We sell car accessories in shops and by parcel. Customers with small boots want to carry coolers and luggage behind the car, and to park without taking the carrier off.
Please design a folding hitch cargo carrier: an open basket that rides on the tow hitch.

1. Cargo: 500 lb (227 kg) spread over the floor. Nothing may stay bent after one and a half times that.
2. Floor: at least 1,100 x 450 mm between the rails, whose tops stand at least 125 mm above it. Rain and mud must fall through, but nothing thicker than 20 mm.
3. Car: it fits the standard 2 in receiver, 51.5 to 52.5 mm square inside and 63.5 mm outside. The cross hole for the 5/8 in pin is 16.3 to 17 mm, 60 mm in from the mouth, with 95 mm of tube beyond it. The carrier must not rattle or rock there.
4. Folding: one person, no tools, at most 150 N at the rear edge. It locks both lowered and folded.
5. Folded: it reaches at most 450 mm behind the hitch pin, clears a bumper that stands 50 mm behind the receiver's mouth, and takes a 250 N push or pull, fore or aft, at its top.
6. Ground: nothing hangs more than 90 mm below the receiver's centreline, in any position.
7. Lashing: 500 N from a strap anywhere on the top rail.
8. Delivery: at most 27 kg, in a carton no longer than 750 mm. The customer assembles it with ordinary spanners.
9. Weather: it stays outdoors all year, in road salt. It must show up from the side at night.
10. Quantity and price: 12,000 a year. It sells on price, so low cost matters more than fine finish.
11. Display: we also need a few heads for our shop stands, each a receiver on a short post that we fix to our own column. The carrier is shown folded.

**Design reasoning**

The cargo weighs 227 x 9.81 = 2,230 N, and every load path starts from that.

**Getting a long basket into a short carton**

Even the smallest floor allowed is 1,100 mm long, and the carton stops at 750 mm. A basket welded in one piece is out, so I split it across the middle into two like halves. Together they measure 1,260 x 544 mm over the tubes and 1,220 x 504 mm between them. The longest piece is then the beam that carries them, at 674 mm.

Each half has two identical U-bends of 20 x 1.2 mm square tube, one as floor frame and one as top rail, 128 mm apart. Flat bars and an end plate join them. Three ribs cross each floor, 203 mm apart. A rib carries 2,230 x 203/1,220 = 371 N over 504 mm, so 23 N m on a section modulus of 0.50 cm³, or 47 MPa.

For the floor, 1 mm sheet would weigh 4.8 kg and hold water. Raised expanded steel weighs 2.8 kg and has openings 14 mm wide. Flat strips cover its sheared edges.

The halves cantilever from the beam. Half the cargo, 1,115 N, acts 290 mm outside the beam's side: 323 N m. I take that as a couple between the top rails and sloping braces under the floor, 195 mm apart. That gives 1.7 kN, shared by the front and rear of the basket. A connecting plate on each side carries the pull across the split, and the braces push on two angles that grip the beam. The angles' flanges lie on the beam, so cargo weight doesn't hang on the bolts. Each half stops 0.5 mm short of the middle, so that the angles close on the beam before the tubes meet. Headed spigots line up the tube ends.

**The hinge**

Folding down would hang the whole floor below the hitch, far past 90 mm, so the basket folds up. The beam turns on an M16 bolt between two 6 mm cheeks, and a 70 mm tail reaches past the pivot.

The lock pin could hold the lowered basket alone. But some 20 kg swings, and its weight alone would load a pin 47 mm from the pivot with 196 x 332/47 = 1.4 kN. The user would have to lift the basket to free it. Instead the tail presses up against a welded stop, and the pin only keeps the basket from bouncing. Folded, the beam leans on the same stop's rear edge and the pin goes through a lower hole. That hole lies 0.7 mm to the rear, where the tail goes as the pivot's play is taken up.

Cargo and basket make about 800 N m at the pivot. At the tail's tip that is 800/0.07 = 11.4 kN on the stop, and 13.9 kN on the pivot. The beam is 50 x 50 x 4 mm S355 tube:
- Bending at the pivot: 800/9.7 cm³ = 82 MPa.
- Bearing on the bolt: 13,900/(2 x 4 x 16) = 109 MPa.

The pivot bolt has a short thread, so the beam bears on plain shank. The stop is 51.6 mm long and sets the gap between the cheeks, which leaves the coated beam 1.3 mm of side play.

The cheeks are tilted by 4 degrees. The lowered basket rises 42 mm to the rear, and the folded one leans toward the car, so its weight holds it on the stop.

The bumper sets the pivot's place. Folded, the top rail stands 237 mm ahead of the pivot. With the pivot 365 mm behind the hitch pin, that leaves 68 mm to the receiver's mouth, or about 60 mm once the play is taken up.

**Holding still in a loose receiver**

The shank is 50.8 mm square, and 115 mm of it sits in the receiver. In a 52.5 mm opening with a plain pin, the basket's rear edge could wander about 13 mm each way. A clamp round the outside would be one more loose assembly to fit and to rust. I thread the hitch pin instead. It screws through a nut welded inside the shank, and a second nut outside pulls the shank against the receiver's far wall. At 50 N m that is 50/(0.2 x 0.016) = 15.6 kN. The price is about 24 turns by hand at each fitting.

The shank's worst section is at the mouth: 2,230 N x 636 mm plus 196 N x 636 mm from the basket makes 1.54 kN m. Road shocks are commonly reckoned at about 3 g, and the receiver fixes the shank's outside, so only the wall can grow inward. At 4 mm it would give 10.2 cm³ and 151 MPa, and a bump of about 2.3 g would begin to bend it. At 6.3 mm it gives 13.3 cm³ and 116 MPa, so with a yield of 355 bending begins at 355/116 = 3 g, for some 0.9 kg more. The weld nut sits behind that wall, so the hitch pin has 50.3 mm of thread: 48 mm would end level with the nut.

**Making it**

At 12,000 a year, dies pay for the flat pieces: posts, uprights, plates and cheeks. A cheek's holes and outline come from one stroke, so that the pair match. The U-bends are rotary drawn, both at a 60 mm radius. Ribs, braces, angles, strips, beam and shank are sawn from stock sections and drilled where needed, and the spigots are cold headed. The hitch pin is mild steel bar, threaded, bent and zinc plated. The basket is mild steel. Shank, cheeks, stop and beam are S355. The mesh, bolts, nuts, clevis pin and spring clips are bought.

Halves and shank are MIG welded in jigs, then phosphated and powder coated at about 70 microns. Ribs and braces have 5 mm holes that vent the welds and later drain water. An amber reflective film goes on each end plate after the oven.

The display head is a 63.5 mm tube on a short post of the shank's tube.

**Putting it together**

The beam goes between the halves, and two M12 bolts at 40 N m draw the angles onto it. Only then do the connecting plates go on. Slots in the uprights take up the scatter, and square-necked bolts need one spanner. The shank slides into the receiver, and the hitch pin, nut and clip hold it. Then the pivot bolt joins basket and shank, with its locknut only run up to the cheek. The fold pin and its clip follow.

**Check against the brief**

1. Cargo: to be tested. At 1.5 times the rated cargo the shank sees about 170 MPa, which is safe. The mesh should yield at about 1.8 times, by estimate. The tip of the tail will bed slightly into the stop. That mark stays, so it needs a broader bearing or the buyer's leave.
2. Floor: met. 1,220 x 504 mm, rail tops 144 mm above it, openings 14 mm.
3. Receiver: the fit is met, 50.9 mm coated. Freedom from rattle is to be tested.
4. Folding: met. 196 x 332/594 = 110 N, with a clip and pin to pull, and locks at both ends.
5. Folded: met. It reaches 395 mm behind the pin and has about 60 mm to the mouth. A 250 N pull at the top puts 250 x 604/47 = 3.2 kN on the fold pin, or 8 MPa in shear. A push puts about 250 x 604/30 = 5 kN on the stop, under half of what the cargo does.
6. Ground: not shown. The cheeks hang 73 mm down, and the tail sweeps to 74 mm. The lowest point is the fold pin's clip: if it turns eye down with the basket folded, it reaches about 84 mm, and about 88 mm where the shank droops in a 52.5 mm receiver. That is why the lock holes lie 47 mm from the pivot: at 50 mm the clip would hang 3 mm lower, at 91 mm, and miss by about 1 mm. The 2 mm left must still cover the tolerances of clip and tubes: they must be added up, or a shorter clip fitted.
7. Lashing: to be tested. With 500 N midway along a 540 mm run, the rail sees 67 N m and 136 MPa, if the thin uprights hold it sideways. A side post alone, held at both ends, would see 500 x 0.064 = 32 N m and 267 MPa, past its yield of 235, so the rail's share must be worked out or the posts thickened. A ratchet strap at 1 kN would bend the rail; the buyer must say if one will be used.
8. Delivery: length and tools are met, longest piece 674 mm, ordinary spanners. The mass isn't shown: 24.8 kg by estimate leaves 2.2 kg for carton and error, so a packed carrier must be weighed.
9. Weather: salt life is to be tested. The side reflectors are fitted.
10. Cost: not costed.
11. Display head: met. The carrier's 243 N, taken at the pivot, 383 mm from the post's middle, puts 93 N m and 7 MPa on the post.

One weak spot needs a trial before release: a bump of about 3 g at full load begins to bend the shank, and road shocks are commonly reckoned at just that. That leaves nothing over, so a shank of the chosen tube must first take three times the full load and spring back, or give way to a stronger steel. The mesh is another: yielding at about 1.8 times, it needs heavier strands or closer ribs.

Two more points stay open. A small hard foot midway between ribs can dish the mesh at about 130 N, by estimate, so such cargo needs a board under it, if the buyer agrees. The plates hold by friction in their slots, so loose bolts would let the basket's ends sag: their torque and grip must be worked out.

design.py (build123d, millimetres) builds the pieces and their assembly, and ends with product, the parts list, where each made piece names the folder of its shop programs. Its other words: bodies: what moves as one, the first standing still; joins: how the copies of a body hold; joints: a tree, each at 0 in the pose drawn; after: joints that move first; holds_by: the pair that keeps a setting, or hand, or load; flexible: thin and springy; stops: copies that meet at the end of a range; order: each copy with the way it comes from, and how far; show: about six seconds of the product at work; stands: false if it is held, hung or bolted down; mounted: what a wall, door or bench holds; comes_out: pulls right out; bends: pressed aside as the other moves; carries: the load of its use; yearly: how many are made in a year; spec: the ratings, loads, sizes and flows of such a product.

FILE: design.py
"""Folding hitch cargo carrier, pinned upright in the receiver of its display stand."""
import math

from build123d import *


# Basket halves: x runs outward from the split, y fore and aft, z up from the frame's underside
HALF, WIDTH = 630, 544  # over the tubes
SPLIT = 0.5  # each half stops short of the middle, so that the centre rails grip the beam
TUBE, TUBE_CORNER, BEND_R = 20, 2.5, 60
TUBE_WALL = 1.2
GAP = 128  # clear height between floor frame and top rail
RIB_L = WIDTH - 2 * TUBE
RIB_PITCH = (HALF - SPLIT - TUBE) / 3
DRAIN, DRAIN_AT = 5, 10  # at both ends of a rib and at the low end of a brace: vents for welding, drains on the road
SPIGOT_BUTT, SPIGOT_BUTT_L = 17.2, 16  # fills the bore of its own tube, and so centres the nose
SPIGOT_NOSE, SPIGOT_NOSE_L, SPIGOT_TIP, SPIGOT_TAPER = 15, 22, 9, 10  # over 1 clear all round in the opposite tube
PLUG_HOLE, PLUG_AT = 6, SPIGOT_BUTT_L / 2  # filled by the plug weld that holds a spigot
ANGLE_WEB = 50
ANGLE_FLANGE, ANGLE_T = 25, 2.5  # the flange lies on the beam and passes the cargo's weight straight to it
BRACE_L, BRACE_SLOPE = 390, 4
BAR_W, BAR_T, POST_AT = 45, 4, 402  # side posts and joint uprights
PLATE_T, PLATE_PLAY, PLATE_CORNER = 2.5, 3, 4  # connecting plates, flush with the tubes and clear of the uprights' welds
PLATE_BOLT_AT, PLATE_BOLT_PITCH = 80, 84
SQUARE_HOLE = (9.5, 9.5, 1.25)  # sides and corner, for the neck of a DIN 603 M8 bolt, 8.58 at most
SLOT = (14, 10.5, 2)  # in the uprights: takes up the scatter of the beam and the two weldments
PLATE_W, PLATE_H = 2 * PLATE_BOLT_AT + BAR_W, GAP - 2 * PLATE_PLAY
END_W, END_INSET = 203, 3
END_T = 1.5
BLANK_CORNER = 2
REFLECTOR_H, REFLECTOR_W, REFLECTOR_T, REFLECTOR_CORNER = 85, 40, 0.5, 1

# Floor: the strips cover the edges of the mesh, and are mitred over the frame's bends
STRIP_W, STRIP_INSET = 18, 10
STRIP_T = 1
STRIP_AT = STRIP_INSET + STRIP_W / 2
STRIP_SHORT = STRIP_AT + STRIP_W  # from the middle of a mitre to the frame's outside
SIDE_STRIP_L = HALF - STRIP_SHORT - STRIP_INSET
END_STRIP_L = WIDTH - 2 * STRIP_SHORT
CENTRE_STRIP_L = WIDTH - 2 * (STRIP_INSET + STRIP_W)
CELL_LONG, CELL_SHORT, BOND = 31.75, 17, 5  # raised expanded metal: pitches of the diamonds, length of the bonds between them
MESH_T, STRAND, STRAND_LEAN = 1.2, 3.5, 40  # its strands stand on edge; all lean alike and the bonds are no deeper
MESH_H = STRAND * math.cos(math.radians(STRAND_LEAN))
MESH_INSET, MESH_CHAMFER, MESH_RIM = 12, 32, 1  # its sheared edges lie under the strips; a thin rim closes the cut cells
MESH_L, MESH_W = HALF - 2 * MESH_INSET, WIDTH - 2 * MESH_INSET

# Hinge: x toward the car, z along the upright beam, about the pivot
LEAN = 4  # the cheeks are tilted on the shank, so that the lowered basket rises to the rear
FOLD = 90
BEAM, BEAM_CORNER, TAIL = 50, 6, 70  # precision tube to EN 10305-5, within 0.3
BEAM_WALL = 4
BASKET_AT, BEAM_BOLT_PITCH, BEAM_BOLT_HOLE = 332, 193, 13
BEAM_L = BASKET_AT + WIDTH / 2
PIVOT_HOLE, PIN_HOLE, LOCK_AT = 16.5, 17, 47  # the lower lock hole is high enough to keep the fold pin's clip off the ground
LOCK_SHIFT = 0.7  # the lower lock hole lies to the rear, where the tail goes as the basket leans on the stop and takes up the pivot's play
CHEEK_BACK, CHEEK_FRONT, CHEEK_NOSE = 23, 122, 23
CHEEK_T, CHEEK_TOP, CHEEK_DROP, CHEEK_FOOT, CHEEK_WAIST = 6, 41, 72, 20, (66, -38)
CHEEK_ROUND, CHEEK_CORNER = 20, 4
STOP_W, STOP_T = 50, 10
CHEEK_GAP = 51.6  # the stop's length: it holds the cheeks a weld gap off the shank, so that the coated beam swings free

# Shank and pin for a 2 in class III receiver: 50.8 square, 5/8 in pin hole
SHANK, SHANK_CORNER = 50.8, 9.5
SHANK_WALL, SHANK_START, SHANK_TIP = 6.3, 77, 55
HITCH_AT = 365  # from the pivot to the hitch pin
SHANK_L = HITCH_AT + SHANK_TIP - SHANK_START
PIN_D, PIN_BEND, PIN_BEND_R, PIN_HANDLE, PIN_SWING = 16, 60, 24, 32, 14
PIN_L, PIN_CHAMFER, CLIP_HOLE, CLIP_AT, CLIP_ROOM = 87, 1.5, 4, 7, 3
PIN_THREAD = 50.3  # anti-wobble: the pin screws through a nut in the shank, and the nut outside draws the shank against the receiver's wall

RECEIVER, RECEIVER_WALL, RECEIVER_CORNER, RECEIVER_L, RECEIVER_PIN = 63.5, 5.6, 8, 155, 60
STAND_H = 103
HITCH_Z = STAND_H + RECEIVER / 2

# Bought parts
CARRIAGE_D, CARRIAGE_L, CARRIAGE_HEAD, CARRIAGE_DOME, CARRIAGE_NECK = 8, 20, 20, 4.5, 5
BOLTS = {12: (18, 7.5, 80), 16: (24, 10, 90)}  # across flats, head, length
PIVOT_THREAD = 24.5  # DIN 7990: beam and cheeks bear on the plain shank
WELD_NUT, WELD_NUT_H, HITCH_NUT, HITCH_NUT_H = 24, 13, 24, 8  # across flats and height
NUTS = {8: (13, 6.8, 9.2), 12: (18, 10.8, 14.4), 16: (24, 14.8, 19.6)}  # across flats, hexagon, whole height
WASHERS = {8: (8.4, 16, 1.6), 12: (13, 24, 2.5), 16: (17, 30, 3)}  # bore, outside, thickness
CLEVIS_D, CLEVIS_L, CLEVIS_HEAD, CLEVIS_HEAD_T, CLEVIS_END = 16, 75, 25, 4.5, 6  # the fold pin
CLIP_WIRE, CLIP_L, CLIP_TURN = 3.2, 60, -30

SIDES = (-1, 1)
ON_FLOOR = (Align.CENTER, Align.CENTER, Align.MIN)
HANGING = (Align.CENTER, Align.CENTER, Align.MAX)
ANGLE_HOLES = [(i * BEAM_BOLT_PITCH, BEAM_BOLT_HOLE) for i in (-1, 0, 1)]
BASKET_HOLES = [(BASKET_AT + z, d) for z, d in ANGLE_HOLES]  # the one nearest the hinge is spare
BEAM_HOLES = [(-LOCK_AT, PIN_HOLE), (0, PIVOT_HOLE), *BASKET_HOLES]
RIB_DRAINS = [s * (RIB_L / 2 - DRAIN_AT) for s in SIDES]
CHEEK_HOLES = [(0, 0, PIVOT_HOLE), (LOCK_AT, 0, PIN_HOLE), (-LOCK_SHIFT, -LOCK_AT, PIN_HOLE)]
CHEEK_OUTLINE = [(-CHEEK_BACK, -CHEEK_DROP, CHEEK_ROUND), (CHEEK_FOOT, -CHEEK_DROP, CHEEK_ROUND), (*CHEEK_WAIST, CHEEK_ROUND),
                 (CHEEK_FRONT, -CHEEK_NOSE, CHEEK_CORNER), (CHEEK_FRONT, CHEEK_TOP, CHEEK_CORNER), (BEAM / 2, CHEEK_TOP, CHEEK_CORNER),
                 (BEAM / 2, BEAM / 2, CHEEK_CORNER), (-CHEEK_BACK, BEAM / 2, CHEEK_ROUND)]
UPRIGHT_HOLES = [(0, s * PLATE_BOLT_PITCH / 2) for s in SIDES]
PLATE_HOLES = [(s * PLATE_BOLT_AT, y) for s in SIDES for _, y in UPRIGHT_HOLES]
MESH_OUTLINE = [(0, -MESH_W / 2), (MESH_L - MESH_CHAMFER, -MESH_W / 2), (MESH_L, MESH_CHAMFER - MESH_W / 2),
                (MESH_L, MESH_W / 2 - MESH_CHAMFER), (MESH_L - MESH_CHAMFER, MESH_W / 2), (0, MESH_W / 2)]
SPIGOT_PROFILE = [(0, -SPIGOT_BUTT_L), (SPIGOT_BUTT / 2, -SPIGOT_BUTT_L), (SPIGOT_BUTT / 2, 0), (SPIGOT_NOSE / 2, 0),
                  (SPIGOT_NOSE / 2, SPIGOT_NOSE_L - SPIGOT_TAPER), (SPIGOT_TIP / 2, SPIGOT_NOSE_L), (0, SPIGOT_NOSE_L)]


def tube_section(size=TUBE, wall=TUBE_WALL, corner=TUBE_CORNER):
    with BuildSketch() as section:
        RectangleRounded(size, size, corner)
        RectangleRounded(size - 2 * wall, size - 2 * wall, corner - wall, mode=Mode.SUBTRACT)
    return section.sketch


def square_tube(section, start, end, holes=()):
    """A length of tube along z, with (z, diameter) holes through both walls along y."""
    with BuildPart() as tube:
        with BuildSketch(Plane.XY.offset(start)):
            add(section)
        extrude(amount=end - start)
        for z, d in holes:
            with Locations(Plane.XZ.shift_origin((0, 0, z))):
                Hole(d / 2)
    return tube.part


def blank(w, h, t, corner, holes=(), hole=None):
    with BuildPart() as plate:
        with BuildSketch():
            RectangleRounded(w, h, corner)
            for at in holes:
                with Locations(at):
                    RectangleRounded(*hole, mode=Mode.SUBTRACT)
        extrude(amount=t)
    return plate.part


def flat_bar(length, w, t):
    with BuildPart() as bar:
        Box(length, w, t)
    return bar.part


def make_frame_tube():
    """The U that serves as floor frame and as top rail."""
    x, y = HALF - TUBE / 2, (WIDTH - TUBE) / 2
    with BuildPart() as frame:
        with BuildLine() as path:
            FilletPolyline((SPLIT, -y), (x, -y), (x, y), (SPLIT, y), radius=BEND_R)
        with BuildSketch(Plane.YZ.offset(SPLIT).shift_origin((SPLIT, -y, 0))):
            add(tube_section())
        sweep(path=path.line)
        with Locations(Plane((SPLIT + PLUG_AT, -WIDTH / 2, 0), z_dir=(0, -1, 0))):
            Hole(PLUG_HOLE / 2, TUBE_WALL)
    return frame.part


def make_rib():
    with BuildPart() as rib:
        add(square_tube(tube_section(), -RIB_L / 2, RIB_L / 2))
        with Locations(*[Plane((0, TUBE / 2, z), z_dir=(0, 1, 0)) for z in RIB_DRAINS]):
            Hole(DRAIN / 2, TUBE_WALL)
    return rib.part


def make_spigot():
    with BuildPart() as spigot:
        with BuildSketch(Plane.XZ):
            Polygon(*SPIGOT_PROFILE, align=None)
        revolve(axis=Axis.Z)
    return spigot.part


def make_brace():
    with BuildPart() as brace:
        add(square_tube(tube_section(), -TUBE, BRACE_L))
        split(bisect_by=Plane.XY.rotated((0, -BRACE_SLOPE, 0)))  # mitred to the centre rail
        with Locations(Plane((-TUBE / 2, 0, DRAIN_AT), z_dir=(-1, 0, 0))):
            Hole(DRAIN / 2, TUBE_WALL)
    return brace.part


def make_centre_rail():
    with BuildPart() as rail:
        with BuildSketch():
            Rectangle(ANGLE_FLANGE, ANGLE_T, align=Align.MIN)
            Rectangle(ANGLE_T, ANGLE_WEB, align=Align.MIN)
        extrude(amount=WIDTH / 2, both=True)
        for z, d in ANGLE_HOLES:
            with Locations(Plane.YZ.shift_origin((0, ANGLE_T + BEAM / 2, z))):
                Hole(d / 2)
    return rail.part


def sheared(corners):
    """What the panel's edges leave of one opening."""
    for a, b in zip(MESH_OUTLINE, MESH_OUTLINE[1:] + MESH_OUTLINE[:1]):
        depths = [((b[0] - a[0]) * (y - a[1]) - (b[1] - a[1]) * (x - a[0])) / math.dist(a, b) - MESH_RIM for x, y in corners]
        kept = []
        for k, (q, e) in enumerate(zip(corners, depths)):
            p, d = corners[k - 1], depths[k - 1]
            if d * e < 0:
                kept.append([u + (v - u) * d / (d - e) for u, v in zip(p, q)])
            if e >= 0:
                kept.append(q)
        corners = kept
    return corners


def make_mesh():
    """A field of six-sided openings, drawn up along the lean of its strands."""
    lean, slant = math.radians(STRAND_LEAN), math.atan2(CELL_SHORT / 2, CELL_LONG / 2 - BOND)
    web = MESH_T / math.cos(lean)
    side, tip = CELL_SHORT / 2 - web, (CELL_LONG - BOND - web / math.sin(slant)) / 2
    flank = tip - side / math.tan(slant)
    cell = [(0, -tip), (side, -flank), (side, flank), (0, tip), (-side, flank), (-side, -flank)]
    columns, rows = math.ceil(2 * MESH_L / CELL_SHORT), math.floor(MESH_W / CELL_LONG)
    centres = [(i * CELL_SHORT / 2, j * CELL_LONG / 2) for i in range(columns) for j in range(-rows, rows + 1) if (i + j) % 2]
    openings = [sheared([(x + u, y + v) for u, v in cell]) for x, y in centres]
    panel = Face(Wire.make_polygon(MESH_OUTLINE), [Wire.make_polygon(map(tuple, corners)) for corners in openings if corners])
    strand = Vector(math.sin(lean), 0, math.cos(lean))
    with BuildPart() as mesh:
        extrude(Pos(-STRAND / 2 * strand) * panel, amount=STRAND, dir=strand, clean=False)
    return mesh.part


def make_side_strip():
    w = STRIP_W / 2
    with BuildPart() as strip:
        with BuildSketch():
            Polygon((0, -w), (SIDE_STRIP_L - w, -w), (SIDE_STRIP_L + w, w), (0, w), align=None)
        extrude(amount=STRIP_T / 2, both=True)
    return strip.part


def make_end_strip():
    with BuildPart() as strip:
        with BuildSketch():
            Trapezoid(END_STRIP_L + STRIP_W, STRIP_W, 45)
        extrude(amount=STRIP_T / 2, both=True)
    return strip.part


def make_centre_strip():
    return flat_bar(CENTRE_STRIP_L, STRIP_W, STRIP_T)


def make_side_post():
    return blank(BAR_W, GAP, BAR_T, BLANK_CORNER)


def make_upright():
    return blank(BAR_W, GAP, BAR_T, BLANK_CORNER, UPRIGHT_HOLES, SLOT)


def make_connecting_plate():
    return blank(PLATE_W, PLATE_H, PLATE_T, PLATE_CORNER, PLATE_HOLES, SQUARE_HOLE)


def make_end_plate():
    return blank(END_W, GAP, END_T, BLANK_CORNER)


def make_reflector():
    return blank(REFLECTOR_W, REFLECTOR_H, REFLECTOR_T, REFLECTOR_CORNER)


def make_beam():
    return square_tube(tube_section(BEAM, BEAM_WALL, BEAM_CORNER), -TAIL, BEAM_L, BEAM_HOLES)


def make_shank():
    return square_tube(tube_section(SHANK, SHANK_WALL, SHANK_CORNER), SHANK_TIP - SHANK_L, SHANK_TIP, [(0, PIN_HOLE)])


def make_cheek():
    with BuildPart() as cheek:
        with BuildSketch() as outline:
            Polygon(*[(x, y) for x, y, _ in CHEEK_OUTLINE], align=None)
            for x, y, radius in CHEEK_OUTLINE:
                fillet(outline.vertices().sort_by_distance((x, y, 0))[0], radius)
            for x, y, d in CHEEK_HOLES:
                with Locations((x, y)):
                    Circle(d / 2, mode=Mode.SUBTRACT)
        extrude(amount=CHEEK_T)
    return cheek.part


def make_stop():
    """Spaces the cheeks and butts on the shank: the upright beam leans on its rear edge, the lowered beam's tail bears under it."""
    return flat_bar(CHEEK_GAP, STOP_W, STOP_T)


def make_hitch_pin():
    with BuildPart() as pin:
        with BuildLine() as path:
            shaft = Line((0, 0), (PIN_L, 0))
            bend = JernArc(shaft @ 1, shaft % 1, PIN_BEND_R, PIN_BEND)
            handle = Line(bend @ 1, bend @ 1 + (bend % 1) * PIN_HANDLE)
        with BuildSketch(Plane.YZ):
            Circle(PIN_D / 2)
        sweep(path=path.line)
        chamfer(pin.faces().filter_by(GeomType.PLANE).edges(), PIN_CHAMFER)
        with Locations((CLIP_AT, 0, 0)):
            Hole(CLIP_HOLE / 2)
    return pin.part


def make_receiver():
    section = tube_section(RECEIVER, RECEIVER_WALL, RECEIVER_CORNER)
    return square_tube(section, -RECEIVER_PIN, RECEIVER_L - RECEIVER_PIN, [(0, PIN_HOLE)])


def make_stand_post():
    return square_tube(tube_section(SHANK, SHANK_WALL, SHANK_CORNER), 0, STAND_H)


def hexagon(flats, height):
    """A bolt's head or a nut's body, with its corners turned off."""
    with BuildPart() as body:
        Cylinder(flats * 0.58, height, align=ON_FLOOR)
        chamfer(body.edges().filter_by(GeomType.CIRCLE), flats * 0.07)
        with BuildSketch():
            RegularPolygon(flats / 2, 6, major_radius=False)
        extrude(amount=height, mode=Mode.INTERSECT)
    return body.part


def make_bolt(d):
    flats, head, length = BOLTS[d]
    with BuildPart() as bolt:
        add(hexagon(flats, head))
        Cylinder(d / 2, length, align=HANGING)
        chamfer(bolt.faces().sort_by(Axis.Z)[0].edges(), 0.6)
    return bolt.part


def make_locknut(d):
    flats, body, height = NUTS[d]
    with BuildPart() as nut:
        add(hexagon(flats, body))
        Cylinder(flats * 0.47, height, align=ON_FLOOR)  # the collar round the nylon ring
        fillet(nut.faces().sort_by(Axis.Z)[-1].edges(), flats * 0.07)
        Hole(d / 2)
    return nut.part


def make_hitch_nut():
    with BuildPart() as nut:
        add(hexagon(HITCH_NUT, HITCH_NUT_H))
        Hole(PIN_D / 2)
    return nut.part


def make_weld_nut():
    with BuildPart() as nut:
        Box(WELD_NUT, WELD_NUT, WELD_NUT_H, align=ON_FLOOR)
        Hole(PIN_D / 2)
    return nut.part


def make_washer(d):
    bore, outside, thickness = WASHERS[d]
    with BuildPart() as washer:
        Cylinder(outside / 2, thickness, align=ON_FLOOR)
        Hole(bore / 2)
    return washer.part


def make_carriage_bolt():
    dome = (CARRIAGE_HEAD**2 / 4 + CARRIAGE_DOME**2) / (2 * CARRIAGE_DOME)
    with BuildPart() as bolt:
        with Locations((0, 0, CARRIAGE_DOME - dome)):
            Sphere(dome)
        split(bisect_by=Plane.XY)
        Box(CARRIAGE_D, CARRIAGE_D, CARRIAGE_NECK, align=HANGING)
        Cylinder(CARRIAGE_D / 2, CARRIAGE_L, align=HANGING)
        chamfer(bolt.faces().sort_by(Axis.Z)[0].edges(), 0.75)
    return bolt.part


def make_fold_pin():
    with BuildPart() as pin:
        Cylinder(CLEVIS_D / 2, CLEVIS_L, align=HANGING)
        Cylinder(CLEVIS_HEAD / 2, CLEVIS_HEAD_T, align=ON_FLOOR)
        ends = pin.faces().sort_by(Axis.Z)
        chamfer(ends[0].edges() + ends[-1].edges(), PIN_CHAMFER)
        with Locations(Plane.YZ.shift_origin((0, 0, CLEVIS_END - CLEVIS_L))):
            Hole(CLIP_HOLE / 2)
    return pin.part


def make_clip():
    """R-clip: the straight leg lies along x in the cross hole, the other grips a pin that runs along z."""
    grip = (CLEVIS_D + CLIP_WIRE) / 2
    loop, bend, y = 2.4 * CLIP_WIRE, 2 * CLIP_WIRE, 3.2 * CLIP_WIRE
    x = math.sqrt((grip + bend) ** 2 - y**2)
    back = -x - math.sqrt((bend + loop) ** 2 - (y - loop) ** 2)
    f, g = loop / (loop + bend), grip / (grip + bend)
    tip = CLIP_L + back - loop - CLIP_WIRE / 2
    with BuildPart() as clip:
        with BuildLine() as wire:
            Line((tip, 0), (back, 0))
            eye = TangentArc((back, 0), (back - f * (x + back), loop + f * (y - loop)), tangent=(-1, 0))
            neck = TangentArc(eye @ 1, (-g * x, g * y), tangent=eye % 1)
            seat = TangentArc(neck @ 1, (g * x, g * y), tangent=neck % 1)
            TangentArc(seat @ 1, (x + 0.77 * bend, y - 0.64 * bend), tangent=seat % 1)
        with BuildSketch(Plane.YZ.offset(tip)):
            Circle(CLIP_WIRE / 2)
        sweep(path=wire.line)
    return clip.part


def place(origin, x_dir, z_dir):
    return Plane(origin, x_dir, z_dir).location


X, Y, Z = Vector(1, 0, 0), Vector(0, 1, 0), Vector(0, 0, 1)
HINGE = Pos(0, 0, HITCH_Z) * Rot(0, LEAN, 0)
HALVES = [HINGE * place((BEAM / 2 + ANGLE_T, 0, BASKET_AT), s * Y, X) for s in SIDES]  # two like halves, near and far
HITCH = place((HITCH_AT, 0, HITCH_Z), -Z, X)
RECEIVER_Y = SHANK / 2 + RECEIVER_WALL - RECEIVER / 2  # the shank is drawn against its far wall
HITCH_WASHER = place((HITCH_AT, RECEIVER_Y + RECEIVER / 2, HITCH_Z), X, Y)
HITCH_NUT_SEAT = HITCH_WASHER * Pos(0, 0, WASHERS[16][2])
PIN_TIP = HITCH_NUT_SEAT.position.Y + HITCH_NUT_H + CLIP_ROOM + CLIP_HOLE / 2 + CLIP_AT
CHEEK_FACE = CHEEK_GAP / 2 + CHEEK_T
FOLD_PIN = HINGE * place((-LOCK_SHIFT / 2, CHEEK_FACE, -LOCK_AT), -X, Y) * Rot(0, 0, CLIP_TURN)
FOLD_CLIP = FOLD_PIN * Pos(0, 0, CLEVIS_END - CLEVIS_L) * Rot(180, 0, 0)
HITCH_PIN = Pos(HITCH_AT, 0, HITCH_Z) * Rot(0, -PIN_SWING, 0) * place((0, PIN_TIP, 0), -Y, X)
HITCH_CLIP = HITCH_PIN * place((CLIP_AT, 0, 0), -Z, X)

if __name__ == "__main__":
    frame_tube, rib, spigot, brace, centre_rail = make_frame_tube(), make_rib(), make_spigot(), make_brace(), make_centre_rail()
    mesh, side_strip, end_strip, centre_strip = make_mesh(), make_side_strip(), make_end_strip(), make_centre_strip()
    side_post, upright, end_plate, reflector = make_side_post(), make_upright(), make_end_plate(), make_reflector()
    plate, cheek, clip, carriage_bolt, beam_bolt = make_connecting_plate(), make_cheek(), make_clip(), make_carriage_bolt(), make_bolt(12)
    nut_8, washer_8, nut_12, washer_12, washer_16 = make_locknut(8), make_washer(8), make_locknut(12), make_washer(12), make_washer(16)

    levels = (TUBE / 2, TUBE + GAP + TUBE / 2)
    wall_z, strip_z = TUBE + GAP / 2, TUBE + MESH_H + STRIP_T / 2
    tube_y, bar_y = (WIDTH - TUBE) / 2, WIDTH / 2 - PLATE_T
    spigot_y = TUBE_WALL + SPIGOT_BUTT / 2 - WIDTH / 2  # its butt lies against the plug weld's hole
    rib_turns = (Z, X, X)  # the drains face down, but outward on the rib that the centre rail covers
    web_x = BEAM / 2 + ANGLE_T
    slope = math.radians(BRACE_SLOPE)
    brace_z = -BRACE_L * math.sin(slope) - TUBE / 2 * math.cos(slope)  # its tip meets the frame
    plates = [HALVES[0] * place((0, s * bar_y, wall_z), X, s * Y) for s in SIDES]

    plate_bolts = [at * Pos(x, y, PLATE_T) for at in plates for x, y in PLATE_HOLES]
    plate_washers = [at * Pos(0, 0, -PLATE_T - BAR_T) * Rot(180, 0, 0) for at in plate_bolts]
    beam_washers = [[HINGE * place((0, s * web_x, z), X, s * Y) for z, _ in BASKET_HOLES[1:]] for s in SIDES]
    pivot_washer = HINGE * place((0, CHEEK_FACE, 0), X, Y)

    assembly = Compound(children=[
        Pos(HITCH_AT - RECEIVER_PIN + RECEIVER_L / 2, RECEIVER_Y, 0) * make_stand_post(),  # Stand post-1

        Pos(0, RECEIVER_Y, 0) * HITCH * make_receiver(),  # Receiver-1
        HITCH * make_shank(),  # Shank-1
        HITCH_PIN * make_hitch_pin(),  # Hitch pin-1
        place((HITCH_AT, SHANK / 2 - SHANK_WALL, HITCH_Z), X, -Y) * make_weld_nut(),  # Weld nut-1
        HITCH_WASHER * washer_16,  # Hitch washer-1
        HITCH_NUT_SEAT * make_hitch_nut(),  # Hitch nut-1
        HITCH_CLIP * clip,  # Clip-1
        *[HINGE * place((0, y, 0), X, -Y) * cheek for y in (-CHEEK_GAP / 2, CHEEK_FACE)],  # Cheek
        HINGE * place(((BEAM + STOP_W) / 2, 0, (BEAM + STOP_T) / 2), Y, Z) * make_stop(),  # Stop-1
        pivot_washer * washer_16,  # Pivot washer-1
        pivot_washer * Pos(0, 0, WASHERS[16][2]) * make_bolt(16),  # Pivot bolt-1
        HINGE * place((0, -CHEEK_FACE, 0), Z, -Y) * make_locknut(16),  # Pivot nut-1
        FOLD_PIN * make_fold_pin(),  # Fold pin-1
        FOLD_CLIP * clip,  # Clip-2
        HINGE * make_beam(),  # Beam-1
        *[half * Pos(0, 0, z) * frame_tube for half in HALVES for z in levels],  # Frame tube
        *[half * place((SPLIT, spigot_y, z), Y, -X) * spigot for half in HALVES for z in levels],  # Spigot
        *[half * place((SPLIT + TUBE / 2 + i * RIB_PITCH, 0, TUBE / 2), turn, Y) * rib for half in HALVES for i, turn in enumerate(rib_turns)],  # Rib
        *[half * place((web_x, 0, 0), -X, -Y) * centre_rail for half in HALVES],  # Centre rail
        *[half * place((web_x, s * tube_y, brace_z), Z, X) * Rot(0, BRACE_SLOPE, 0) * brace for half in HALVES for s in SIDES],  # Brace
        *[half * place((MESH_INSET, 0, TUBE + MESH_H / 2), X, -s * Z) * mesh for half, s in zip(HALVES, SIDES)],  # Mesh
        *[half * place((STRIP_INSET, s * (WIDTH / 2 - STRIP_AT), strip_z), X, -s * Z) * side_strip for half in HALVES for s in SIDES],  # Side strip
        *[half * place((HALF - STRIP_AT, 0, strip_z), -Y, Z) * end_strip for half in HALVES],  # End strip
        *[half * place((STRIP_AT, 0, strip_z), Y, Z) * centre_strip for half in HALVES],  # Centre strip
        *[half * place((POST_AT, s * bar_y, wall_z), X, -s * Y) * side_post for half in HALVES for s in SIDES],  # Side post
        *[half * place((PLATE_BOLT_AT, s * bar_y, wall_z), X, -s * Y) * upright for half in HALVES for s in SIDES],  # Upright
        *[half * place((HALF - END_INSET, 0, wall_z), Y, -X) * end_plate for half in HALVES],  # End plate
        *[half * place((HALF - END_INSET, 0, wall_z), Y, X) * reflector for half in HALVES],  # Reflector
        *[at * plate for at in plates],  # Connecting plate
        *[at * carriage_bolt for at in plate_bolts],  # Plate bolt
        *[at * washer_8 for at in plate_washers],  # Plate washer
        *[at * Pos(0, 0, WASHERS[8][2]) * nut_8 for at in plate_washers],  # Plate nut
        *[at * washer_12 for side in beam_washers for at in side],  # Beam washer
        *[at * Pos(0, 0, WASHERS[12][2]) * beam_bolt for at in beam_washers[0]],  # Beam bolt
        *[at * Pos(0, 0, WASHERS[12][2]) * nut_12 for at in beam_washers[1]],  # Beam nut
    ])


def copies(piece, *numbers):
    return [f"{piece}-{n}" for n in numbers]


def of_half(piece, count, half):
    return copies(piece, *range(half * count + 1, (half + 1) * count + 1))


def xyz(vector):
    return [round(v, 4) for v in vector]


def way(frame, direction):
    """A direction of a frame, in the product's axes."""
    return xyz((frame * Pos(direction)).position - frame.position)


def put(names, direction, travel):
    return {"put": names, "from": xyz(direction), "travel": travel}


def basket_half(n):
    """The joins of one half (MIG welds, the mesh tacked, the spigots plug welded) and the steps that build it in its jig."""
    (frame, rail), (centre_rail,), (mesh,) = of_half("Frame tube", 2, n), of_half("Centre rail", 1, n), of_half("Mesh", 1, n)
    ribs, braces, spigots = of_half("Rib", 3, n), of_half("Brace", 2, n), of_half("Spigot", 2, n)
    strips = of_half("Side strip", 2, n) + of_half("End strip", 1, n) + of_half("Centre strip", 1, n)
    walls = of_half("Side post", 2, n) + of_half("Upright", 2, n) + of_half("End plate", 1, n)
    welds = [(piece, frame) for piece in ribs + braces + walls + [centre_rail, mesh, spigots[0]]]
    welds += [(piece, rail) for piece in walls + [spigots[1]]]
    welds += [(piece, centre_rail) for piece in braces + [ribs[0]]]
    welds += [(piece, mesh) for piece in ribs + strips]  # the strips' stitch welds also take in the tube below the mesh
    up, down, inward = (way(HALVES[n], d) for d in (Z, -Z, -X))
    steps = [{"put": [frame]}, put(ribs, up, 30), put([centre_rail], down, 30), put(braces, down, 60), put(walls, up, 30),
             put([mesh], up, GAP), *[put([strip], up, GAP) for strip in strips], put([rail], up, 30), put(spigots, inward, 30),
             put(of_half("Reflector", 1, n), way(HALVES[n], X), 20)]  # the reflector goes on after the powder oven
    joins = [[a, b, "weld"] for a, b in welds] + [[f"Reflector-{n + 1}", f"End plate-{n + 1}", "glue"]]
    return joins, steps


BLACK = "#2a2a2c paint"


def made(name, material="mild steel S235", finish=BLACK, **more):
    return {name: {"folder": name.lower().replace(" ", "_"), "material": material, "finish": finish, **more}}


def bought(name, grams, material="zinc steel", thread=None):
    entry = {"bought": name, "material": material, "finish": "zinc steel", "grams": grams}
    if thread:
        d, pitch, length, threaded = thread
        entry["threads"] = [{"male": True, "d": d, "pitch": pitch, "from": [0, 0, -length], "to": [0, 0, threaded - length]}]
    return entry


def plate_steps(n, outward):
    out, inside = way(HINGE, outward), way(HINGE, -outward)
    return [put([f"Connecting plate-{n + 1}"], out, 30), put(of_half("Plate bolt", 4, n), out, 30),
            put(of_half("Plate washer", 4, n), inside, 20), put(of_half("Plate nut", 4, n), inside, 20)]


(NEAR_JOINS, NEAR_STEPS), (FAR_JOINS, FAR_STEPS) = basket_half(0), basket_half(1)
BASKET_COUNTS = {"Beam": 1, "Frame tube": 4, "Spigot": 4, "Rib": 6, "Centre rail": 2, "Brace": 4, "Mesh": 2, "Side strip": 4, "End strip": 2,
                 "Centre strip": 2, "Side post": 4, "Upright": 4, "End plate": 2, "Reflector": 2, "Connecting plate": 2, "Plate bolt": 8,
                 "Plate washer": 8, "Plate nut": 8, "Beam washer": 4, "Beam bolt": 2, "Beam nut": 2}
S355, DC01 = "structural steel S355", "steel DC01"
CLIP_OFF, PIN_OUT = 45, 90
RATED, HAND, STRAP = 2230, 250, 500  # newtons: 500 lb of cargo, a hand on the rail, a lashing strap

product = {
    "name": "Folding hitch cargo carrier",
    "yearly": 12000,
    "pieces": {
        **made("Frame tube"), **made("Spigot", "cold-heading steel C10C"), **made("Rib"), **made("Centre rail"), **made("Brace"),
        "Mesh": {"bought": f"raised expanded steel sheet, {CELL_LONG} x {CELL_SHORT} mesh, strand {STRAND} x {MESH_T}, sheared to {MESH_L} x {MESH_W}",
                 "material": "mild steel S235", "finish": BLACK, "grams": 1400},  # bought bare, and coated with its half
        **made("Side strip"), **made("End strip"), **made("Centre strip"), **made("Side post"), **made("Upright"),
        **made("End plate", DC01), **made("Connecting plate"),
        **made("Reflector", "PET", "#ff7a00 plastic"),  # self-adhesive prismatic film
        **made("Beam", S355), **made("Shank", S355), **made("Cheek", S355), **made("Stop", S355),
        **made("Hitch pin", finish="zinc steel", threads=[{"male": True, "d": PIN_D, "pitch": 2, "from": [0, 0, 0], "to": [PIN_THREAD, 0, 0]}]),
        "Weld nut": {"bought": "square weld nut M16, DIN 928, plain", "material": "mild steel S235", "finish": BLACK, "grams": 38,
                     "threads": [{"male": False, "d": PIN_D, "pitch": 2, "from": [0, 0, 0], "to": [0, 0, WELD_NUT_H]}]},
        "Hitch washer": {"bought": "ISO7089 M16"}, "Hitch nut": {"bought": "ISO4035 M16"},
        **made("Receiver", S355), **made("Stand post", S355),  # the stand isn't sold with the carrier, and only a few are made
        "Plate bolt": bought("carriage bolt M8 x 20, DIN 603, class 8.8, zinc plated", 13, thread=(8, 1.25, CARRIAGE_L, 14)),
        "Plate washer": {"bought": "ISO7089 M8"}, "Plate nut": {"bought": "ISO7040 M8"},
        "Beam bolt": {"bought": "ISO4017 M12x80"}, "Beam washer": {"bought": "ISO7089 M12"}, "Beam nut": {"bought": "ISO7040 M12"},
        "Pivot bolt": bought("hexagon bolt with short thread M16 x 90, DIN 7990, class 5.6, zinc plated", 175, thread=(16, 2, BOLTS[16][2], PIVOT_THREAD)),
        "Pivot washer": {"bought": "ISO7089 M16"}, "Pivot nut": {"bought": "ISO7040 M16"},
        "Fold pin": bought("clevis pin ISO2341 B 16 x 75, 4 mm cross hole, zinc-plated", 134, "free-cutting steel"),
        "Clip": {**bought("R-clip 3.2 mm, for 12 to 16 mm pin, DIN11024, zinc-plated", 9, "spring steel"), "flexible": True},
    },
    "bodies": {
        "hitch": ["Shank-1"],
        "basket": [name for piece, count in BASKET_COUNTS.items() for name in of_half(piece, count, 0)],
        "pin": ["Fold pin-1"],
        "clip": ["Clip-2"],
    },
    # MIG fillets run all round each cheek's lap, 5 mm outside and 3 mm on the shank's end, and on top of the stop;
    # the nut is projection welded; no bead is drawn
    "joins": NEAR_JOINS + FAR_JOINS + [[cheek, other, "weld"] for cheek in copies("Cheek", 1, 2) for other in ("Shank-1", "Stop-1")]
    + [["Stop-1", "Shank-1", "weld"], ["Weld nut-1", "Shank-1", "weld"], ["Receiver-1", "Stand post-1", "weld"], ["Clip-1", "Hitch pin-1", "clamp"]],
    "joints": [
        {"name": "fold", "type": "hinge", "on": "hitch", "moves": "basket", "at": xyz(HINGE.position), "axis": [0, -1, 0], "range": [0, FOLD],
         "after": {"clip": CLIP_OFF, "pin": PIN_OUT}, "holds_by": ["Fold pin-1", "Cheek-1"]},
        {"name": "pin", "type": "slide", "on": "basket", "moves": "pin", "at": xyz(FOLD_PIN.position), "axis": [0, 1, 0], "range": [0, PIN_OUT],
         "after": {"clip": CLIP_OFF}, "comes_out": True},
        {"name": "clip", "type": "slide", "on": "basket", "moves": "clip", "at": xyz(FOLD_CLIP.position), "axis": way(FOLD_CLIP, -X),
         "range": [0, CLIP_OFF], "comes_out": True},
    ],
    "stops": [{"joint": "fold", "at": at, "between": ["Beam-1", "Stop-1"]} for at in (0, FOLD)],
    "bends": [["Clip-2", "Fold pin-1"]],
    "order": [
        {"group": "near half", "steps": NEAR_STEPS},
        {"group": "far half", "steps": FAR_STEPS},
        # The beam bolts, at 40 N m, draw the halves onto the beam before the plates fix them
        {"group": "basket", "steps": [
            {"put": ["@near half"]}, put(["Beam-1"], Y, 60), put(["@far half"], Y, 60),
            put(copies("Beam washer", 1, 2), -Y, 20), put(copies("Beam bolt", 1, 2), -Y, 90),
            put(copies("Beam washer", 3, 4), Y, 30), put(copies("Beam nut", 1, 2), Y, 30), *plate_steps(0, Z), *plate_steps(1, -Z)]},
        {"group": "shank", "steps": [{"put": ["Shank-1"]}, put(["Weld nut-1"], X, 80), put(["Stop-1"], -X, 20), put(["Cheek-1"], -Y, 20), put(["Cheek-2"], Y, 20)]},
        {"put": ["Stand post-1"]}, put(["Receiver-1"], Z, 20),
        put(["@shank"], -X, 130), put(["Hitch pin-1"], -Y, 95), put(["Hitch washer-1"], Y, 30), put(["Hitch nut-1"], Y, 30),
        put(["Clip-1"], way(HITCH_CLIP, -X), CLIP_OFF),
        put(["@basket"], way(HINGE, Z), 130),
        # The pivot's locknut is only run up to the cheek, so that the beam stays free
        put(["Pivot washer-1"], Y, 20), put(["Pivot bolt-1"], Y, 95), put(["Pivot nut-1"], -Y, 30),
        put(["Fold pin-1"], Y, PIN_OUT), put(["Clip-2"], way(FOLD_CLIP, -X), CLIP_OFF),
    ],
    "show": [
        {"move": {"clip": CLIP_OFF}, "seconds": 0.6}, {"move": {"pin": PIN_OUT}, "seconds": 0.8}, {"move": {"fold": FOLD}, "seconds": 3},
        {"move": {"pin": 0}, "seconds": 0.8}, {"move": {"clip": 0}, "seconds": 0.8},
    ],
    # Cargo rides only on the lowered basket: floor and hinge take it square to the folded floor, the shank downward from where it then lies
    "carries": [{"on": copies("Mesh", 1, 2), "newtons": RATED, "way": way(HINGE, -X)}],
    "spec": {"size": [None, 2 * HALF, None], "grams": 27100,  # 24.8 kg for the carrier, and 2.3 for the stand
             "loads": [{"on": "Shank-1", "newtons": RATED, "way": [0, 0, -1], "at": xyz((HINGE * Pos(-BASKET_AT, 0, 0)).position)},
                       {"joint": "fold", "newtons": HAND},
                       {"on": "Frame tube-2", "newtons": STRAP, "way": way(HALVES[0], Y),
                        "at": xyz((HALVES[0] * Pos(POST_AT, (TUBE - WIDTH) / 2, GAP + 1.5 * TUBE)).position)}]},
    "stands": False,
    "mounted": ["Stand post-1"],
}
